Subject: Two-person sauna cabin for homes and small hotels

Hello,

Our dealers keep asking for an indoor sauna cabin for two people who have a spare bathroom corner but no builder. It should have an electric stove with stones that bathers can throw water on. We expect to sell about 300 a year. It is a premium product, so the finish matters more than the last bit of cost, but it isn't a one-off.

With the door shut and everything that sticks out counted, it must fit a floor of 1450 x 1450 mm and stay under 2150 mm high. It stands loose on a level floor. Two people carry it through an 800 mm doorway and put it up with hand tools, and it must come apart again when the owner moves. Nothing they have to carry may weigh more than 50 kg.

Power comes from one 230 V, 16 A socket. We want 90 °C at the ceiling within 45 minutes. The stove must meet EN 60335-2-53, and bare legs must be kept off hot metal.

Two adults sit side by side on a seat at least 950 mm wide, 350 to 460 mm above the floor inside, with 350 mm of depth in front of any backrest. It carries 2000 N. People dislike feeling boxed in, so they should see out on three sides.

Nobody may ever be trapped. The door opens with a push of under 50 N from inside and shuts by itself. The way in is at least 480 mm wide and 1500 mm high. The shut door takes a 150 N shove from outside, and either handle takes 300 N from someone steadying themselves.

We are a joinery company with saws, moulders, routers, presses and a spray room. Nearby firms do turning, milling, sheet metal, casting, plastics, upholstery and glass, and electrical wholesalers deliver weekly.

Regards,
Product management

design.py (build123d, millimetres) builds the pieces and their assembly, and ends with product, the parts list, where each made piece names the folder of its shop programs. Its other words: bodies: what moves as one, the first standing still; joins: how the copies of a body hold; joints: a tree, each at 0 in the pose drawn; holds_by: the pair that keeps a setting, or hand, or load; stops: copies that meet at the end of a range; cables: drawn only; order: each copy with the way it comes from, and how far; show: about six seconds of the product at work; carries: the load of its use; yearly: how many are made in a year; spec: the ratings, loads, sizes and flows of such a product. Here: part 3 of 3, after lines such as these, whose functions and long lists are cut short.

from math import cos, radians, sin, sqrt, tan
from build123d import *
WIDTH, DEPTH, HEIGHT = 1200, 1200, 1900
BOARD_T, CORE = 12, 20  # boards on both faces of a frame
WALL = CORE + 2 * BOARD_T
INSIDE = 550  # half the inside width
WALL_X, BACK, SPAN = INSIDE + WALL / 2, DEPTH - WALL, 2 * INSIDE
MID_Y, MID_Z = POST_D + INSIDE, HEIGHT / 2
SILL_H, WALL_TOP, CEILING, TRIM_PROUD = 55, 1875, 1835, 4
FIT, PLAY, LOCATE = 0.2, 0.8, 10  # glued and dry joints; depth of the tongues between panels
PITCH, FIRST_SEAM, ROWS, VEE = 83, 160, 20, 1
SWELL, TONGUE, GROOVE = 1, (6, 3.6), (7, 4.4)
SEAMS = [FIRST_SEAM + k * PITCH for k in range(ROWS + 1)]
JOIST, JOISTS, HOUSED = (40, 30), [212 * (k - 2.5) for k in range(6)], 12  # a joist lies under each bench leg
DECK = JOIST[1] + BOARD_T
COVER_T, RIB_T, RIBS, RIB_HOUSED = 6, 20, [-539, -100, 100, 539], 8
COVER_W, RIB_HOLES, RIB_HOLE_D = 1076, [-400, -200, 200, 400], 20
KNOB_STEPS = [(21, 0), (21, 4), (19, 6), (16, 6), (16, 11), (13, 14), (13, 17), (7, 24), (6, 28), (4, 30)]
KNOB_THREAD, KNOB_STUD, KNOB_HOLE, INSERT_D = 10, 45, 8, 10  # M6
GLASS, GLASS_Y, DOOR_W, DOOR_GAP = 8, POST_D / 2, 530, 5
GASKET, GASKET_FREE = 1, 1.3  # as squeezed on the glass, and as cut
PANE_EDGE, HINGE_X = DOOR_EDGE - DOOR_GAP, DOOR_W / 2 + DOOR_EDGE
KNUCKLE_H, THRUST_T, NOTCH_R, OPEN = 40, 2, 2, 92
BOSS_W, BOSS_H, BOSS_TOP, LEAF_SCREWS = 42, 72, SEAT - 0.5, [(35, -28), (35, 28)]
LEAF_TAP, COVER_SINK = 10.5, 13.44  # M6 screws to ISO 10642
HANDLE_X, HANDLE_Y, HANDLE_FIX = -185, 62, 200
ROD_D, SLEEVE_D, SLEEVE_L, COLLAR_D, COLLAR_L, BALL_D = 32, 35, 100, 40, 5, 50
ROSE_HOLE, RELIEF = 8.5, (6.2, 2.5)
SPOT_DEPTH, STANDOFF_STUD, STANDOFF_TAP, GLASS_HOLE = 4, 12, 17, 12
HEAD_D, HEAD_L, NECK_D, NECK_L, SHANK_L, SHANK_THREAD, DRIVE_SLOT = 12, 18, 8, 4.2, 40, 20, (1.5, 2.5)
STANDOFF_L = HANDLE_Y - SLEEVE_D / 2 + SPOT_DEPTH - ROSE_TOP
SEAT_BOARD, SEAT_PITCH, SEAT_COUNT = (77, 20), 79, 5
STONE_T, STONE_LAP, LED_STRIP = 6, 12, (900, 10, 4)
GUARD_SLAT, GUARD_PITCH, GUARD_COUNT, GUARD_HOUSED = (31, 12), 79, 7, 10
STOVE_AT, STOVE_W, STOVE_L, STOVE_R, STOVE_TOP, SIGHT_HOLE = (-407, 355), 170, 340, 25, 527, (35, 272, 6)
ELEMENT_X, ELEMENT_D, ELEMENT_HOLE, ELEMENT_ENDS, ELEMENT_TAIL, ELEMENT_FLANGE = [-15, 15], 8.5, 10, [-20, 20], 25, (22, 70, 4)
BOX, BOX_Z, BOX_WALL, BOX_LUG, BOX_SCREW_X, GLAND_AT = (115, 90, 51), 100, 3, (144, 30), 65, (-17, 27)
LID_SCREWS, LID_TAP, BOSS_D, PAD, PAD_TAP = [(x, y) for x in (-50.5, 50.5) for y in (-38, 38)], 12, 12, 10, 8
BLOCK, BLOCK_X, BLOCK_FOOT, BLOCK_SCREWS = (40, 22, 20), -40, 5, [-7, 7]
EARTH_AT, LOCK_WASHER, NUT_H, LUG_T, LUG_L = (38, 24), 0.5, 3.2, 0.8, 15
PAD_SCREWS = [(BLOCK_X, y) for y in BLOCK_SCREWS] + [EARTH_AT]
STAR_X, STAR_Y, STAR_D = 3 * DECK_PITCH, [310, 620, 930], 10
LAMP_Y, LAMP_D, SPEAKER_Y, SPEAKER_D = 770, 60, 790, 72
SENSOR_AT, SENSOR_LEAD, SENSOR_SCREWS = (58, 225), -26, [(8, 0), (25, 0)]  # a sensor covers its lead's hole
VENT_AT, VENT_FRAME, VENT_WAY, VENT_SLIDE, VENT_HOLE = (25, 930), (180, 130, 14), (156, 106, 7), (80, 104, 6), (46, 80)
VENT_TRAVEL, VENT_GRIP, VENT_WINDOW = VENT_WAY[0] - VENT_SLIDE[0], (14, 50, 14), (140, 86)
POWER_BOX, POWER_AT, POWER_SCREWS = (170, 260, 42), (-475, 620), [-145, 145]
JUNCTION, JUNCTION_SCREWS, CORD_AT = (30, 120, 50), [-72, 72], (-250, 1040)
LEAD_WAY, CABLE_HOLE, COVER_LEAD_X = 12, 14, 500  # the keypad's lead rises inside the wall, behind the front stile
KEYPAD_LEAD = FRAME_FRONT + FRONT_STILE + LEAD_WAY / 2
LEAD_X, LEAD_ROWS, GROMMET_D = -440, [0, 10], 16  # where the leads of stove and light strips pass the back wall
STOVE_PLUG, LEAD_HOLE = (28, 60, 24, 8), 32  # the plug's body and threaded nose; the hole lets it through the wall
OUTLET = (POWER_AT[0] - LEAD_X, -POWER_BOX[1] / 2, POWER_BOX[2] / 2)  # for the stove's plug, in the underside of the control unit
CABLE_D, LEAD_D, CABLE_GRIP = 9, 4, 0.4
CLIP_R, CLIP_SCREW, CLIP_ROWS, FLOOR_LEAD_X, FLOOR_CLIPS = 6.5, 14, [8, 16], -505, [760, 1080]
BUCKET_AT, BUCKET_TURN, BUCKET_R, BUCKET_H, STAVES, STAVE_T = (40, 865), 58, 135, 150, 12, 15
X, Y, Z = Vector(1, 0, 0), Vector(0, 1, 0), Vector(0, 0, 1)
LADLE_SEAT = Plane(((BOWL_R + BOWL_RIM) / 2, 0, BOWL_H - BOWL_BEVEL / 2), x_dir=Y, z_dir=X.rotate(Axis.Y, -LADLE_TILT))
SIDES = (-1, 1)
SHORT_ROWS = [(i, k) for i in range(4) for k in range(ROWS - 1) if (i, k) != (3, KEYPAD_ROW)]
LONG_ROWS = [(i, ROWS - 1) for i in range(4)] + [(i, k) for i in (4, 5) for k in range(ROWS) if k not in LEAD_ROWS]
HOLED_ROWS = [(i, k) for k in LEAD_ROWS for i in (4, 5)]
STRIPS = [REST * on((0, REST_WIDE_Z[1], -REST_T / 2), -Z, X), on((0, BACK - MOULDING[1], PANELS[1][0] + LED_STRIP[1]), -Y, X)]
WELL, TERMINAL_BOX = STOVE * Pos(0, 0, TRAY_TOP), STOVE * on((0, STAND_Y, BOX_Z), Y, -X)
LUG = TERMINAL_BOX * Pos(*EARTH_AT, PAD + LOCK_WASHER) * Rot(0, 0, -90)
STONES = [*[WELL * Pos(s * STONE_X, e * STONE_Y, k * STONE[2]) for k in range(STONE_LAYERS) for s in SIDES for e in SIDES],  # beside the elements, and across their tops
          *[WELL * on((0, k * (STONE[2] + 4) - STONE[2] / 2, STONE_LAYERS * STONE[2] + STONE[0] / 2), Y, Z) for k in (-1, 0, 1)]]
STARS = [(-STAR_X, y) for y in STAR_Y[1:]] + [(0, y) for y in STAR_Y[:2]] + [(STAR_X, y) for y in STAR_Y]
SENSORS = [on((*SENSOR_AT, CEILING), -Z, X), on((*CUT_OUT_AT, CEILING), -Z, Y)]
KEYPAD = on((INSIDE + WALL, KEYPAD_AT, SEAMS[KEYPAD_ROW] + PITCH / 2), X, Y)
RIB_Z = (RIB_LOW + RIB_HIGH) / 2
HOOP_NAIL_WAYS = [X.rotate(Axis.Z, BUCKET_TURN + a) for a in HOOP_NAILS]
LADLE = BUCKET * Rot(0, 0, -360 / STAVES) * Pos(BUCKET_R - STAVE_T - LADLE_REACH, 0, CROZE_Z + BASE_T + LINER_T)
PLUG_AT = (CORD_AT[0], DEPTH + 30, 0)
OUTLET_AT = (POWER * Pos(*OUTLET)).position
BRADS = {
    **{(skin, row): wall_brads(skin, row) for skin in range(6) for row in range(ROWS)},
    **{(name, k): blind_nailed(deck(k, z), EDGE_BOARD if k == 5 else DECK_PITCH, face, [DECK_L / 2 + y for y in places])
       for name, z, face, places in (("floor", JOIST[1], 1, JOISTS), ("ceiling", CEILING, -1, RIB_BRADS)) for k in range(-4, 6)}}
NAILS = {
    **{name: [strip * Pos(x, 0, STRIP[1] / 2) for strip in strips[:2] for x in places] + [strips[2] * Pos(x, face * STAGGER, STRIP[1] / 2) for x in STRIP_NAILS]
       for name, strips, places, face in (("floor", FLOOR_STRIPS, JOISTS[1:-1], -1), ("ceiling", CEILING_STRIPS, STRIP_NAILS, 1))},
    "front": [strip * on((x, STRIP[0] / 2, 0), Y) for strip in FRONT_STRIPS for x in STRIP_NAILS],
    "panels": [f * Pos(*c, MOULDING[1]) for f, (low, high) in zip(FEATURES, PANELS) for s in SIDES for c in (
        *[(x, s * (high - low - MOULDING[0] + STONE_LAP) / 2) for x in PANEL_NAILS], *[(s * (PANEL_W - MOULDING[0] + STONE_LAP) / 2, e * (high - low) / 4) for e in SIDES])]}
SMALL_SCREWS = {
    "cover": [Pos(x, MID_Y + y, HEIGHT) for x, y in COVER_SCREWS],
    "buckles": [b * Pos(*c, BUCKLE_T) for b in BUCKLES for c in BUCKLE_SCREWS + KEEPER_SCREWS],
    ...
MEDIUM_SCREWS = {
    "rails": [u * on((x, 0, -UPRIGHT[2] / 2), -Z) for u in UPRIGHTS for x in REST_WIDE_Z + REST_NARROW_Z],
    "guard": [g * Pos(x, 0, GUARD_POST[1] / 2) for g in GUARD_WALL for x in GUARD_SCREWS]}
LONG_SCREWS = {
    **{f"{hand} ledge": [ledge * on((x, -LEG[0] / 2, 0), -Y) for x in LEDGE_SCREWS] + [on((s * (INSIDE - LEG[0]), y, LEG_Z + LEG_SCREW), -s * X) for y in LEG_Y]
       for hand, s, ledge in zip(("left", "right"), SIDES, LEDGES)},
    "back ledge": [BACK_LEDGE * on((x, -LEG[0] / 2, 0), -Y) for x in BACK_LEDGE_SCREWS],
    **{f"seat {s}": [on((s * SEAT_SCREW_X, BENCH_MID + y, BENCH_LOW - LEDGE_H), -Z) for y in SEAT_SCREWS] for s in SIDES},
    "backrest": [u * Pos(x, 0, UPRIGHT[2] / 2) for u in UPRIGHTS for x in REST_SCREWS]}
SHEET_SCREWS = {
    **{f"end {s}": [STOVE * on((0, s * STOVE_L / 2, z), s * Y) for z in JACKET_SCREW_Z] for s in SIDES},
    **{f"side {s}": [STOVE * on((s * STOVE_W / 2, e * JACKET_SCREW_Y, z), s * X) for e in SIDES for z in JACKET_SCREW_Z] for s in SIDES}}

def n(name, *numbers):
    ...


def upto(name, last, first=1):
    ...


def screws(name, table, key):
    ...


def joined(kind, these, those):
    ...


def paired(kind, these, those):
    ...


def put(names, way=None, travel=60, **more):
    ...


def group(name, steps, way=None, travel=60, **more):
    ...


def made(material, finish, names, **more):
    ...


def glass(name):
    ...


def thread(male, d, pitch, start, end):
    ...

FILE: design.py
def cable(d, *points, finish="grey rubber", r=12):
    """Straight runs between the points, with a bend at each."""
    through = []
    for k, (a, b) in enumerate(zip(map(Vector, points), map(Vector, points[1:]))):
        way, inset = (b - a).normalized(), min(r, (b - a).length / 3)
        through += [["cabin", list(a + way * inset * (k > 0)), list(way)], ["cabin", list(b - way * inset * (k < len(points) - 2)), list(way)]]
    return {"d": d, "finish": finish, "through": through}


def to_junction(side, y, *points):
    """A 12 V lead that runs on along the roof's hollow to a socket in the junction box's end."""
    x, _, z = points[-1]
    return cable(LEAD_D, *points, (x, y, z), (CORD_AT[0] + side * JUNCTION[1] / 2, y, z))

def in_box(x, y, z):
    return (TERMINAL_BOX * Pos(x, y, z)).position


def row_boards(skin, row):
    """The boards of one row on one face of a wall."""
    if (skin, row) in LONG_ROWS + HOLED_ROWS:
        name, rows = ("Lead board", HOLED_ROWS) if (skin, row) in HOLED_ROWS else ("Wall board", LONG_ROWS)
        return n(name, rows.index((skin, row)) + 1)
    return [f"Short board-{SHORT_ROWS.index((skin, row)) + 1}" if (skin, row) in SHORT_ROWS else "Keypad board-1", f"Raked board {row + 1}-{skin + 1}"]


def laid(boards, brads, along, out):
    """Each board goes onto the last one's tongue, and is nailed before the next."""
    board = put(boards, path=[list(along * (TONGUE[0] + 2)), list(out * 60)])
    return [board, put(screws("Brad", BRADS, brads), (along + out).normalized(), 40)] if brads in BRADS else [board]


def boarded(skin, out):
    rows = [row_boards(skin, row) for row in range(ROWS)] + [n("Top board", skin + 1)]
    return [put(n("Base board", skin + 1), out)] + [step for row, boards in enumerate(rows) for step in laid(boards, (skin, row), Z, out)]


def decked(name, boards, out):
    return [step for k in range(5, -6, -1) for step in laid([boards[k + 5]], (name, k), -X, out)]


def side_wall(w):
    """Joins and steps of the left (1) or right (2) wall. Base and top boards are glued along the grain of their rails; the others are only nailed."""
    out, hand, other = SIDES[w - 1] * X, ("Left", "Right")[w - 1], ("Right", "Left")[w - 1]
    front, mullion, rake, rear, nogging, head, foot, post, pane = (f"{name}-{w}" for name in (
        "Front stile", "Mullion", "Raking stud", "Rear stile", "Nogging", "Head rail", "Foot rail", "Rear post", "Side pane"))
    outer = [f"Window jamb-{w}", f"{hand} window head-{w}", f"{hand} window rake-{w}", f"{hand} window sill-{w}"]
    inner = [f"Window jamb-{w + 2}", f"{other} window head-{w}", f"{other} window rake-{w}", f"{other} window sill-{w}"]
    joins = joined("glue", [head, foot], [front, mullion, rake, rear]) + [[post, rear, "glue"]]
    joins += paired("glue", outer + inner, [mullion, head, rake, foot] * 2) + joined("glue", [pane], outer)
    for name, rail in (("Base board", foot), ("Top board", head), ("Raked board 3", nogging)):
        joins += joined("glue", n(name, 2 * w - 1, 2 * w), [rail])
    steps = [put([front, mullion, rake, rear]), put([head, foot], X), put(upto("Threaded insert", 3 * w, 3 * w - 2), out), put([post], Y)]
    steps += boarded(2 * w - 2, -X) + [put([nogging], X)] + boarded(2 * w - 1, X)
    return joins, steps + [put([name], out) for name in outer] + [put([name], -out) for name in [pane] + inner]


def handle(h):
    """Steps of the outer (1) or inner (2) handle."""
    ends = ((2 * h - 1, -Z), (2 * h, Z))
    return [put(n("Handle rod", h))] + [put(n(name, k), way) for name in ("Handle sleeve", "Handle ball") for k, way in ends] + [
        put(n(("Outer standoff", "Inner standoff")[h - 1], 1, 2), -SIDES[h - 1] * Y)]


HEMLOCK, ANTIQUE = "#dc9c5c pine", "#9a8250 brass"
STUD_THREAD = thread(True, 8, 1.25, [0, 0, STANDOFF_L + STANDOFF_STUD], [0, 0, STANDOFF_L + RELIEF[1]])
JOIST_NAMES, RIB_NAMES = upto("Joist", len(JOISTS)), upto("Roof rib", len(RIBS))
FLOOR_BOARDS = ["Left edge board-1", *upto("Deck board", 9), "Right edge board-1"]
CEILING_BOARDS = ["Left edge board-2", "Sensor board-1", "Left speaker board-1", *n("Deck board", 10, 11), "Lamp board-1", *n("Deck board", 12, 13),
                  "Right speaker board-1", "Deck board-14", "Right edge board-2"]
STAVE_NAMES = ["Ear stave-1"] + upto("Stave", STAVES - 1)
BEARERS, SEAT_BOARDS, REST_RAILS = n("End bearer", 1, 2) + n("Bearer", 1, 2), upto("Seat board", SEAT_COUNT), n("Wide backrest rail", 1, 2) + n("Narrow backrest rail", 1, 2)
GUARD_SLATS, LONG_SLATS = [upto("Short guard slat", 7), upto("Short guard slat", 14, 8)], upto("Long guard slat", GUARD_COUNT)
HINGE = "self-closing glass-to-glass hinge 90 x 55 for 8 mm glass, 45 kg a pair, closes from 25 degrees, shut angle adjustable, greased for 120 C"
LEAF_THREADS = [thread(False, 6, 1, [*c, BOSS_TOP], [*c, BOSS_TOP - LEAF_TAP]) for c in LEAF_SCREWS]
BOX_THREADS = [thread(False, 4, 0.7, [*c, top], [*c, top - depth]) for places, top, depth in ((LID_SCREWS, BOX[2], LID_TAP), (PAD_SCREWS, PAD, PAD_TAP)) for c in places]
BEHIND, OVER, POWER_LOW, POWER_HIGH = DEPTH + CLIP_R, HEIGHT + CLIP_R, POWER_AT[1] - POWER_BOX[1] / 2, POWER_AT[1] + POWER_BOX[1] / 2
STOVE_LEAD_Z, STRIP_LEAD_Z = (SEAMS[k] + PITCH / 2 for k in LEAD_ROWS)
BLOCK_TOP, GLAND_END, SOCKET_Y = PAD + BLOCK[2], in_box(STOVE_AT[0] - FLOOR_LEAD_X, *GLAND_AT), MID_Y + RIBS[-1] - RIB_T / 2 - JUNCTION[2] + 5
STRIP_ENDS = [(strip * Pos(0, 0, LED_STRIP[2] / 2)).position - X * LED_STRIP[0] / 2 for strip in STRIPS]

product = {
    "name": "Two-person indoor sauna",
    "yearly": 300,
    "pieces": {
        **made("cedar", HEMLOCK, "Sill, Back sill, Deck board, Side strip, Back strip, Front strip, Rear post, Base board, Top board, Wall board, Lead board, Short board, Keypad board, "
               "Window jamb, Left window rake, Right window rake, Left window head, Right window head, "
               "Left window sill, Right window sill, Front post, Front rail, Roof rail, Roof cap, Lamp board, Left speaker board, Right speaker board, "
               "Sensor board, Left edge board, Right edge board, Vent slide, Apron, End bearer, Bearer, Seat board, Bench leg, Side ledge, Back ledge, "
               "Backrest upright, Wide backrest rail, Narrow backrest rail, Panel rail, Lower panel stile, Upper panel stile, Guard post, Guard wall post, "
               "Short guard slat, Long guard slat"),
        **made("cedar", HEMLOCK, ", ".join([f"Raked board {k}" for k in range(1, ROWS)])),
        **made("spruce", "spruce", "Joist, Front stile, Rear stile, Mullion, Raking stud, Foot rail, Nogging, Back stile, Back stud, Back rail, Roof rib, Vent duct"),
        **made("pine", "#eab878 pine", "Ear stave, Stave, Ladle bowl, Ladle handle"),
        **made("plywood", "plywood", "Head rail, Dust cover, Bucket base"),  # of the boil-proof grade
        **made("plywood", HEMLOCK, "Vent frame"),
        **made("brass C360", ANTIQUE, "Rose"),
        **made("brass C360", ANTIQUE, "Handle sleeve", threads=[thread(False, 8, 1.25, *[[SLEEVE_D / 2 - SPOT_DEPTH - x, 0, 0] for x in (0, STANDOFF_STUD + 2)])]),
        **made("brass C360", ANTIQUE, "Outer standoff", threads=[STUD_THREAD, thread(False, 8, 1.25, [0, 0, 0], [0, 0, STANDOFF_TAP])]),
        **made("brass C360", ANTIQUE, "Inner standoff", threads=[STUD_THREAD]),
        **made("brass C360", "#3b3327 brass", "Knob"),
        **made("stainless steel 303", "stainless steel", "Collar screw", threads=[thread(True, 8, 1.25, [0, 0, -SHANK_L], [0, 0, SHANK_THREAD - SHANK_L])]),
        **made("stainless steel 304", "stainless steel", "Hearth, Stove stand, Stove tray, Stove rim, Jacket, Skirt, Stone well, Hoop"),
        **made("acrylic", "clear", "Handle rod, Handle ball"),
        **made("PC", "#d8d2d6 plastic", "Door seal", flexible=True),
        **made("silicone", "#d8d2d6 plastic", "Rose gasket, Glass bush"),
        **made("rubber EPDM", "#c89a62 plastic", "Post channel, Rail channel"),
        "Door": glass("toughened glass 530 x 1700 x 8, notched and drilled, edges polished"),
        "Left pane": glass("toughened glass 240 x 1730 x 8, edges polished"),
        "Right pane": glass("toughened glass 240 x 1730 x 8, notched, edges polished"),
        "Side pane": glass("toughened glass 6 mm, cut to shape"),
        "Lower stone panel": {"bought": "onyx marble sheet 1036 x 218 x 6", "material": "stone", "finish": "#d9ad8a plastic"},
        "Upper stone panel": {"bought": "onyx marble sheet 1036 x 728 x 6", "material": "stone", "finish": "#f0c488 plastic"},
        "Stone": {"bought": "diabase sauna stone", "material": "stone", "finish": "dark grey paint", "grams": 800},
        **{name: {"bought": HINGE, "material": "brass", "finish": "brushed nickel", "threads": LEAF_THREADS} for name in ("Pane leaf", "Door leaf")},
        "Hinge cover": {"bought": "clamp plate 90 x 55, sold with the hinge", "material": "brass", "finish": "brushed nickel"},
        "Hinge gasket": {"bought": "silicone gasket 90 x 55, sold with the hinge", "material": "silicone", "finish": "#d8d2d6 plastic"},
        "Buckle": {"bought": "over-centre toggle latch 100 mm with keeper", "material": "steel", "finish": "zinc steel"},
        "Buckle keeper": {"bought": "over-centre toggle latch 100 mm with keeper", "material": "steel", "finish": "zinc steel"},
        "Threaded insert": {"bought": "screw-in insert for wood M6 x 20", "material": "brass", "finish": "brass",
                            "threads": [thread(False, 6, 1, [0, 0, 0], [0, 0, CORE]), thread(True, INSERT_D, -2.5, [0, 0, CORE], [0, 0, 0])]},
        "Element": {"bought": "tubular heating element 230 V 1500 W, with unheated ends, flange and earthing boss", "material": "stainless steel", "finish": "blackened steel",
                    "grams": 600, "threads": [thread(False, 4, 0.7, [0, 0, GASKET], [0, 0, -PAD_TAP])]},
        "Element gasket": {"bought": "silicone gasket 70 x 22, 200 C, sold with the element", "material": "silicone", "finish": "#d8d2d6 plastic"},
        "Terminal box": {"bought": "flanged die-cast enclosure 115 x 90 x 55, IP66, drilled to order", "material": "aluminium", "finish": "aluminium", "threads": BOX_THREADS},
        "Box lid": {"bought": "lid 115 x 90, sold with the enclosure", "material": "aluminium", "finish": "aluminium"},
        "Box seal": {"bought": "silicone gasket 115 x 90, 200 C, sold with the enclosure", "material": "silicone", "finish": "#d8d2d6 plastic"},
        "Drip pan": {"bought": "Gastronorm pan GN 1/4, 20 deep", "material": "stainless steel", "finish": "stainless steel"},
        "Terminal block": {"bought": "ceramic terminal block, 3 poles, 400 V 24 A", "material": "ceramic", "finish": "white plastic", "grams": 40},
        "Earth lug": {"bought": "crimp ring terminal M4 for 2.5 mm2", "material": "copper", "finish": "nickel"},
        "Cable clip": {"bought": "P-clip for 9 mm cable, silicone-lined", "material": "stainless steel", "finish": "stainless steel"},
        "Lock washer": {"bought": "toothed lock washer DIN 6797 A4.3", "material": "stainless steel", "finish": "stainless steel"},
        "Gland nut": {"bought": "gland lock nut M16x1.5", "material": "brass", "finish": "nickel", "threads": [thread(False, 16, 1.5, [0, 0, 0], [0, 0, 5])]},
        # The cut-outs on the ceiling carry the 12 V of the safety contactor's coil, so they stop the stove even if its relay sticks
        "Power box": {"bought": "sauna control unit 230 V 3.6 kW with switch relay and two-pole safety contactor in series, 16 A fuse, 30 mA RCD, timer, 12 V supply, amplifier and outlet for the stove's plug", "finish": "#b5402a paint", "grams": 1600,
                      "threads": [thread(False, STOVE_PLUG[2], 1, [*OUTLET], [OUTLET[0], OUTLET[1] + STOVE_PLUG[3] + 2, OUTLET[2]])]},
        "Junction box": {"bought": "plug-in junction box for 12 V leads, ceramic terminals, 125 C", "material": "aluminium", "finish": "aluminium", "grams": 150},
        "Keypad": {"bought": "sauna control keypad 12 V with display", "finish": "black plastic", "grams": 200},
        "Sensor": {"bought": "sauna thermostat sensor with 135 C thermal cut-out, in a wooden cover", "finish": HEMLOCK, "grams": 40},
        "Lamp": {"bought": "recessed sauna LED lamp 12 V 3 W", "finish": "white plastic", "grams": 90},
        "Star light": {"bought": "push-in LED point lamp 12 V 0.3 W", "finish": "white plastic", "grams": 5},
        "Light strip": {"bought": "silicone LED strip lamp for saunas 12 V 5 W, linkable", "finish": "#fff2c0 plastic", "grams": 45},
        "Speaker": {"bought": "sauna ceiling speaker 3 inch 4 ohm 10 W with grille", "finish": "dark grey plastic", "grams": 300},
        **{name: {"bought": f"slit silicone cable grommet for a {hole} mm hole, {panel} mm panel and {d} mm cable", "material": "silicone", "finish": "grey rubber"}
           for name, hole, panel, d in (("Grommet", GROMMET_D, COVER_T, CABLE_D), ("Stove grommet", LEAD_HOLE, BOARD_T, CABLE_D), ("Lead grommet", LEAD_HOLE, BOARD_T, LEAD_D))},
        "Bucket liner": {"bought": "liner for a 5 litre sauna bucket", "material": "PP", "finish": "#ecd9b8 plastic"},
        "Plug": {"bought": "mains plug 230 V 16 A with earth", "finish": "black plastic", "grams": 60},
        "Stove plug": {"bought": "round plug connector 250 V 16 A, 2 poles and earth, screw-locked, 28 mm across", "finish": "black plastic", "grams": 50,
                       "threads": [thread(True, STOVE_PLUG[2], 1, [0, 0, 0], [0, 0, STOVE_PLUG[3]])]},
        "Gland": {"bought": "nickel-plated brass cable gland M16x1.5, silicone seal, 200 C", "material": "brass", "finish": "nickel",
                  "threads": [thread(True, 16, 1.5, [0, 0, 0], [0, 0, -8])]},

        **{name: {"bought": size, "material": "stainless steel", "finish": "stainless steel"} for name, size in {
            "Knob stud": "ROD M6x45", "Cover screw": "ISO10642 M6x16", "Set screw": "ISO4026 M4x6", "Stove screw": "ISO7045 M4x12",
            "Element screw": "ISO7045 M4x10", "Earth screw": "ISO7045 M4x8", "Stove nut": "ISO4032 M4",
            "Brad": "brad nail 1.2 x 30", "Nail": "lost-head nail 1.6 x 45", "Hoop nail": "ring-shank nail 1.6 x 12",
            "Sheet screw": "TAPPING 3.5x9.5", "Hearth screw": "TAPPING 3.5x16", "Small screw": "WOOD 3.5x20", "Medium screw": "WOOD 4x55", "Long screw": "WOOD 4x65"}.items()}},

    "bodies": {
        "cabin": [],
        "door": ["Door-1", "Door seal-1", *n("Door leaf", 1, 2), *n("Hinge cover", 3, 4), *upto("Hinge gasket", 8, 5), *upto("Cover screw", 8, 5),
                 *[c for name in ("Handle sleeve", "Handle ball", "Rose", "Rose gasket") for c in upto(name, 4)],
                 *[c for name in ("Handle rod", "Outer standoff", "Inner standoff", "Collar screw", "Set screw", "Glass bush") for c in upto(name, 2)]],
        "vent": ["Vent slide-1"]},
    # Wood is glued with a boil-proof glue; glass, onyx, rubber and light strips are bedded in a heat-proof sealant that gives
    "joins": [
        *joined("glue", JOIST_NAMES, n("Sill", 1, 2)), ["Back sill-1", JOIST_NAMES[-1], "glue"],
        *paired("glue", upto("Side strip", 4) + n("Front strip", 1, 2), FLOOR_BOARDS[::10] + CEILING_BOARDS[::10] + n("Front rail", 1, 2)),
        *side_wall(1)[0], *side_wall(2)[0],
        *paired("rests", n("Base board", 1, 4, 5), n("Sill", 1, 2) + ["Back sill-1"]),  # each wall stands on both its base boards, astride the sill's rib
        *joined("glue", n("Back stile", 1, 2) + ["Back stud-1"], n("Back rail", 1, 2)), *paired("glue", n("Base board", 5, 6) + n("Top board", 5, 6), n("Back rail", 1, 1, 2, 2)),
        # The onyx is bedded on one board, and shut in by mouldings that are nailed to the wall's frame; the level ones are glued as well
        *paired("glue", upto("Panel rail", 4) + ["Lower stone panel-1", "Upper stone panel-1"], [row_boards(5, row)[0] for row in (6, 4, 19, 10, 5, 15)]),
        *paired("glue", n("Light strip", 1, 2), ["Wide backrest rail-2", "Panel rail-4"]),
        *joined("glue", n("Front post", 1, 2), n("Front rail", 1, 2)),
        *paired("glue", n("Post channel", 1, 2) + upto("Rail channel", 4), n("Front post", 1, 2) + n("Front rail", 1, 1, 2, 2)),
        *paired("glue", n("Post channel", 1, 2) + upto("Rail channel", 4), ["Left pane-1", "Right pane-1"] * 3),
        *paired("glue", upto("Knob", 6), upto("Knob stud", 6)),  # thread locker
        *paired("glue", upto("Handle sleeve", 4), n("Outer standoff", 1, 2) + n("Inner standoff", 1, 2)),  # thread locker
        *paired("glue", n("Handle sleeve", 1, 3) + upto("Handle sleeve", 4), n("Handle rod", 1, 2) + upto("Handle ball", 4)),
        ["Door seal-1", "Door-1", "clamp"],  # a dab of silicone at mid-height keeps it from creeping down
        *joined("glue", RIB_NAMES, n("Roof rail", 1, 2)), ["Roof cap-1", "Roof rib-4", "glue"], *joined("glue", ["Vent frame-1", "Vent duct-1"], ["Lamp board-1"]),
        *paired("rests", n("Roof rail", 1, 1, 2, 2), upto("Top board", 4)),
        *paired("snap", ["Lamp-1"] + n("Speaker", 1, 2) + upto("Star light", 7), [CEILING_BOARDS[k] for k in (5, 2, 8, 2, 2, 5, 5, 8, 8, 8)]),
        *joined("glue", BEARERS, n("Apron", 1, 2) + SEAT_BOARDS), *paired("glue", upto("Bench leg", 4), n("Side ledge", 1, 1, 2, 2)),
        *[j for k in (1, 2) for j in joined("glue", GUARD_SLATS[k - 1], n("Guard post", k) + n("Guard wall post", k))], *joined("glue", LONG_SLATS, n("Guard post", 1, 2)),
        *joined("rests", n("Stone well", 1, 2), ["Stove tray-1"]),
        *paired("rests", upto("Stone", 12), ["Stove tray-1"] * 4 + upto("Stone", 8)), ["Drip pan-1", "Hearth-1", "rests"],
        *paired("rests", n("Stone", 13, 13, 14, 14, 14, 14, 15, 15), n("Stone", 9, 11, 9, 10, 11, 12, 10, 12)),
        *paired("glue", STAVE_NAMES, STAVE_NAMES[1:] + STAVE_NAMES[:1]), *joined("rests", ["Bucket base-1"], STAVE_NAMES[::4]), ["Bucket liner-1", "Bucket base-1", "rests"],
        *paired("rests", ["Ear stave-1", "Stave-4", "Stave-8"], n("Seat board", 4, 2, 1)),  # the bucket stands on all its staves
        ["Ladle handle-1", "Ladle bowl-1", "glue"], ["Ladle bowl-1", "Bucket liner-1", "rests"]],  # the handle leans on the rim as well
    "joints": [
        # No latch: the hinges' own closers shut the door from 25 degrees, and are set to press it on its seal
        {"name": "door", "type": "hinge", "on": "cabin", "moves": "door", "at": [HINGE_X, GLASS_Y, MID_Z], "axis": [0, 0, 1], "range": [0, OPEN],
         "holds_by": ["Door leaf-1", "Pane leaf-1"]},
        # The slide lies level and stays by its weight's friction; fresh air comes in under the door
        {"name": "vent", "type": "slide", "on": "cabin", "moves": "vent", "at": [*VENT_AT, CEILING], "axis": [-1, 0, 0], "range": [0, VENT_TRAVEL]}],
    "stops": [{"joint": "door", "at": 0, "between": ["Door seal-1", "Left pane-1"]}, {"joint": "door", "at": OPEN, "between": ["Door leaf-1", "Pane leaf-1"]},
              *[{"joint": "vent", "at": at, "between": ["Vent slide-1", "Vent frame-1"]} for at in (0, VENT_TRAVEL)]],
    "cables": [
        # Mains cables, 3 x 1.5 mm2 for 13 A; each is drawn as one line
        cable(CABLE_D, (*PLUG_AT[:2], 50), (*PLUG_AT[:2], POWER_LOW - 80), (LEAD_X + 30, PLUG_AT[1], POWER_LOW - 80), (LEAD_X + 30, PLUG_AT[1], POWER_LOW), r=30),
        # The stove's is silicone: it keeps to the cool floor behind the guard and under the bench, and its plug screws into the control unit's outlet
        cable(CABLE_D, in_box(BLOCK_X + BLOCK[1] / 2, 0, GLAND_AT[1]), in_box(20, 0, GLAND_AT[1]), in_box(40, *GLAND_AT), GLAND_END,
              (FLOOR_LEAD_X, GLAND_END.Y + 50, DECK + CLIP_R), (FLOOR_LEAD_X, FLOOR_CLIPS[1] + 25, DECK + CLIP_R),
              (LEAD_X, BACK - 40, STOVE_LEAD_Z), (LEAD_X, OUTLET_AT.Y, STOVE_LEAD_Z), (LEAD_X, OUTLET_AT.Y, POWER_LOW - STOVE_PLUG[1]), r=15),
        # Live and neutral run from the block's outer poles to both elements in parallel, and earth from the middle one to the box
        *[cable(3, in_box(BLOCK_X, 0.8 * y, BLOCK_TOP), in_box(BLOCK_X, 0.8 * y, BLOCK_TOP + 12), in_box(x, y, BLOCK_TOP + 12), in_box(x, y, ELEMENT_TAIL - GASKET), finish=colour)
          for y, colour in zip(ELEMENT_ENDS, ("brown rubber", "blue rubber")) for x in ELEMENT_X],
        cable(3, in_box(BLOCK_X, 0, BLOCK_TOP), in_box(BLOCK_X, 0, BLOCK_TOP + 12), in_box(EARTH_AT[0], 0, BLOCK_TOP + 12),
              *[(LUG * Pos(LUG_L + out, 0, LUG_T / 2)).position for out in (9, 0)], finish="green rubber"),
        # Silicone leads for sensors, keypad, speakers and lights plug in where they leave a panel; each carries all the cores of its unit, and is drawn as one line
        cable(CABLE_D, (CORD_AT[0], SOCKET_Y - 5, RIB_Z), (*CORD_AT, RIB_Z), (*CORD_AT, HEIGHT + 30), (CORD_AT[0], CORD_AT[1] + 40, HEIGHT + 30), (CORD_AT[0], CORD_AT[1] + 80, OVER),
              (CORD_AT[0], BEHIND, OVER), (CORD_AT[0], BEHIND, POWER_AT[1]), (POWER_AT[0] + POWER_BOX[0] / 2, BEHIND, POWER_AT[1])),
        *[to_junction(s, SOCKET_Y, (x, y, CEILING), (x, y, RIB_Z - 5), (hole, y, RIB_Z - 5))
          for s, hole, (x, y, _) in zip((1, -1), RIB_HOLES[2::-2], ((sensor * Pos(SENSOR_LEAD, 0)).position for sensor in SENSORS))],
        to_junction(1, SOCKET_Y + 5, *[(x, KEYPAD_LEAD, z) for x, z in (
            (INSIDE + WALL, KEYPAD.position.Z), (WALL_X - CORE / 4, KEYPAD.position.Z), (WALL_X - CORE / 4, HEIGHT + 12), (COVER_LEAD_X, HEIGHT + 12), (COVER_LEAD_X, RIB_Z), (RIB_HOLES[3], RIB_Z))]),
        to_junction(1, SOCKET_Y + 10, (LAMP_D / 2 - 2, LAMP_Y, RIB_Z - 5), (RIB_HOLES[2] - 5, LAMP_Y, RIB_Z - 5)),
        *[to_junction(s, SOCKET_Y + 15, (s * (STAR_X + SPEAKER_D / 2 - 2), SPEAKER_Y, RIB_Z), (s * (RIB_HOLES[3] + 7), SPEAKER_Y, RIB_Z)) for s in SIDES],
        *[to_junction(-1 if x < 0 else 1, SOCKET_Y + 4 * k, (x, y, CEILING + 20), (x, y, RIB_Z + 6), (RIB_HOLES[0] + 4 if x < 0 else RIB_HOLES[2], y, RIB_Z + 6)) for k, (x, y) in enumerate(STARS)],
        # One lead passes the back wall to the panel's strip, and the backrest's strip plugs into that one's far end
        cable(LEAD_D, STRIP_ENDS[1], STRIP_ENDS[1] - 12 * X, (STRIP_ENDS[1].X - 12, STRIP_ENDS[0].Y + 10, STRIP_LEAD_Z),
              (LEAD_X, BACK - 20, STRIP_LEAD_Z), (LEAD_X, BEHIND + 10, STRIP_LEAD_Z), (LEAD_X, BEHIND + 10, POWER_HIGH)),
        cable(LEAD_D, *[STRIP_ENDS[k] + (LED_STRIP[0] + out) * X for k, out in ((1, 0), (1, 12), (0, 12), (0, 0))])],
    # Floor, walls, front, seat, stove and roof are built in the factory and only put together on site; here it is one sequence, though the stove's grommets wait until its plug is through the wall
    "order": [
        put(JOIST_NAMES), *decked("floor", FLOOR_BOARDS, Z), put(["Sill-1"], -X), put(["Sill-2"], X), put(["Back sill-1"], Y),
        put(n("Side strip", 1, 2) + ["Back strip-1"], Z), put(screws("Nail", NAILS, "floor"), Z),
        *group("back wall", [
            put(n("Back stile", 1, 2) + ["Back stud-1"]), put(n("Back rail", 1, 2), -Y), *boarded(4, Y), *boarded(5, -Y), put(["Lower stone panel-1", "Upper stone panel-1"], -Y),
            put(upto("Panel rail", 4), -Y), put(n("Lower panel stile", 1, 2) + n("Upper panel stile", 1, 2), -Y), put(screws("Nail", NAILS, "panels"), -Y),
            put(["Light strip-2"], -Y), *[put([f"Stove grommet-{k}", f"Lead grommet-{k}"], way) for k, way in ((1, Y), (2, -Y))],
            put(["Back ledge-1"], -Y), put(screws("Long screw", LONG_SCREWS, "back ledge"), -Y, 80)], Z),
        *[step for w, hand in ((1, "left"), (2, "right")) for step in group(f"{hand} wall", side_wall(w)[1] + [
            put(n("Side ledge", w), -SIDES[w - 1] * X), put(n("Bench leg", 2 * w - 1, 2 * w), -SIDES[w - 1] * X), put(screws("Long screw", LONG_SCREWS, f"{hand} ledge"), -SIDES[w - 1] * X, 80)],
            path=[[0, 0, LOCATE + 2], [SIDES[w - 1] * 150, 0, 0]])],
        *[put([f"Buckle-{k}", f"Buckle keeper-{k}"], Y) for k in range(1, 7)], put(screws("Small screw", SMALL_SCREWS, "buckles"), Y),
        *group("backrest", [put(REST_RAILS), put(n("Backrest upright", 1, 2), Y), put(screws("Medium screw", MEDIUM_SCREWS, "rails"), Y, 80), put(["Light strip-1"], Y)], -Y, 1200),
        put(screws("Long screw", LONG_SCREWS, "backrest"), -Y, 100),
        *group("seat", [put(BEARERS), put(["Apron-1"], -Y), put(["Apron-2"], Y), put(SEAT_BOARDS, Z)], -Y, 1200),
        *[put(screws("Long screw", LONG_SCREWS, f"seat {s}"), path=[[0, 0, -80], [-s * 100, 0, 0], [0, -1200, 0]]) for s in SIDES],
        put(["Hearth-1"] + n("Cable clip", 1, 2), Z), put(screws("Small screw", SMALL_SCREWS, "floor clips"), path=[[0, 0, 40], [100, 0, 0], [0, -1200, 0]]),
        *group("stove", [
            put(["Stove tray-1"]), put(n("Stone well", 1, 2), Z), put(["Stove rim-1"], Z), put(["Jacket-1"], -Y, 220), put(["Jacket-2"], Y, 220),
            *[put(screws("Sheet screw", SHEET_SCREWS, f"{at} {s}"), s * way) for at, way in (("end", Y), ("side", X)) for s in SIDES],
            put(n("Stove stand", 1, 2), -Z), put(["Skirt-1"], -Y, 400),
            *[step for k, s in zip((1, 3), SIDES) for step in (put(n("Stove screw", k, k + 1), s * X), put(n("Stove nut", k, k + 1), -s * X, 20))],
            *group("box", [put(["Terminal box-1"]), put(["Gland-1"], -X), put(["Gland nut-1"], X, 20), put(["Terminal block-1", "Lock washer-1"], Y),
                           put(["Earth lug-1"], Y), put(n("Stove screw", 7, 8) + ["Earth screw-1"], Y)], Y),
            put(n("Stove screw", 5, 6), Y), put(n("Lock washer", 2, 3), -Y, 20), put(n("Stove nut", 5, 6), -Y, 20),
            # An element goes down through the rim and plugs into the box; with the stones out and the lid off, one screw frees it again
            *[step for k in (1, 2) for step in group(f"element {k}", [put(n("Element", k)), put(n("Element gasket", k), Y)], path=[[0, -ELEMENT_TAIL - 5, 0], [0, 0, STOVE_TOP]])],
            put(n("Lock washer", 4, 5), Y), put(n("Element screw", 1, 2), Y), put(["Box seal-1"], Y), put(["Box lid-1"], Y), put(upto("Stove screw", 12, 9), Y)], -Y, 700),
        put(upto("Hearth screw", 4), Z), put(["Drip pan-1"], X, 200),
        *group("guard", [put(["Guard post-1"]), put(LONG_SLATS, Y), put(["Guard post-2"], Y), put(sum(GUARD_SLATS, []), -X), put(n("Guard wall post", 1, 2), -X)],
               path=[[350, 0, 0], [0, -750, 0]]),
        put(screws("Medium screw", MEDIUM_SCREWS, "guard"), path=[[70, 0, 0], [0, -25, 0], [0, 0, 1900]]),
        *group("front", [put(["Left pane-1", "Right pane-1"]), put(n("Rail channel", 1, 2), -Z), put(n("Rail channel", 3, 4), Z), put(["Post channel-1"], -X), put(["Post channel-2"], X),
                         put(["Front rail-1"], -Z), put(["Front rail-2"], Z), put(["Front post-1"], -X), put(["Front post-2"], X),
                         put(n("Front strip", 1, 2), Y), put(screws("Nail", NAILS, "front"), Y)], -Y, 100),
        *[step for k in range(1, 7) for step in group(f"knob {k}", [put(n("Knob", k)), put(n("Knob stud", k), -SIDES[k > 3] * X)], SIDES[k > 3] * X)],
        *group("door", [put(["Door-1"]), put(["Door seal-1"], -X)], -Y), put(n("Hinge gasket", 1, 2, 5, 6), -Y), put(n("Hinge gasket", 3, 4, 7, 8), Y),
        *[put([f"Pane leaf-{k}", f"Door leaf-{k}"], -Y) for k in (1, 2)], put(upto("Hinge cover", 4), Y), put(upto("Cover screw", 8), Y),
        put(n("Glass bush", 1, 2), -Y), put(n("Rose gasket", 1, 2), -Y), put(n("Rose gasket", 3, 4), Y), put(n("Rose", 3, 4), Y), put(n("Collar screw", 1, 2), path=[[0, 100, 0], [0, 0, 1300]]), put(n("Rose", 1, 2), -Y),
        *group("outer handle", handle(1), -Y), *group("inner handle", handle(2), Y), put(n("Set screw", 1, 2), path=[[0, 0, -20], [80, 0, 0], [0, 100, 0], [0, 0, 1300]]),
        *[put(upto("Stone", min(k + 3, len(STONES)), k), path=[[0, 0, 1700]]) for k in range(1, len(STONES), 4)],
        *group("bucket", [put(["Bucket base-1"]), *[put([name], X.rotate(Axis.Z, BUCKET_TURN + k * 360 / STAVES)) for k, name in enumerate(STAVE_NAMES)],
                          put(["Hoop-2"], -Z, 130), put(["Hoop-1"], -Z), *[put(n("Hoop nail", 2 * k + 1, 2 * k + 2), way) for k, way in enumerate(HOOP_NAIL_WAYS)],
                          put(["Bucket liner-1"], Z, 300)], Z, 1500),
        *group("ladle", [put(["Ladle bowl-1"]), put(["Ladle handle-1"], Plane(LADLE * LADLE_SEAT.location).z_dir)], Z, 1500),
        *group("roof", [
            put(RIB_NAMES), put(["Junction box-1"], -Y), put(screws("Small screw", SMALL_SCREWS, "junction"), -Y), put(["Roof rail-1"], -X), put(["Roof rail-2"], X), put(["Roof cap-1"], Y),
            *decked("ceiling", CEILING_BOARDS, -Z), put(["Vent duct-1"], Z), put(n("Side strip", 3, 4), -Z), put(["Back strip-2"], -Z), put(screws("Nail", NAILS, "ceiling"), -Z),
            put(["Lamp-1"] + n("Sensor", 1, 2) + n("Speaker", 1, 2) + upto("Star light", 7), -Z),
            put(screws("Small screw", SMALL_SCREWS, "sensors"), -Z), *group("vent", [put(["Vent frame-1"]), put(["Vent slide-1"], Z)], -Z)], Z, 150),
        put(["Power box-1"] + n("Cable clip", 3, 4), Y), put(screws("Small screw", SMALL_SCREWS, "power") + screws("Small screw", SMALL_SCREWS, "wall clips"), Y),
        put(["Stove plug-1"], -Z), put(["Keypad-1"], X), put(screws("Small screw", SMALL_SCREWS, "keypad"), X),
        put(["Dust cover-1"], Z), put(["Grommet-1"] + screws("Small screw", SMALL_SCREWS, "cover"), Z),
        put(["Cable clip-5"], Z), put(screws("Small screw", SMALL_SCREWS, "roof clip"), Z), put(["Plug-1"], Y)],
    "show": [{"light": True, "seconds": 1}, {"move": {"door": 88}, "seconds": 2}, {"move": {"vent": VENT_TRAVEL}, "seconds": 1}, {"move": {"door": 0, "vent": 0}, "seconds": 2}],
    "carries": [{"on": SEAT_BOARDS, "newtons": 2000}, {"on": FLOOR_BOARDS[4:7], "newtons": 1000}],
    "spec": {"size": [WIDTH + 2 * KNOB_STEPS[-1][1], None, HEIGHT], "volts": 230, "watts": 3000, "hot": {name: 600 for name in n("Element", 1, 2)},
             "loads": [{"joint": "door", "newtons": 150}, {"on": "Handle rod-1", "newtons": 300, "way": [0, 0, -1], "at": [HANDLE_X, GLASS_Y - HANDLE_Y, MID_Z]}]},
}
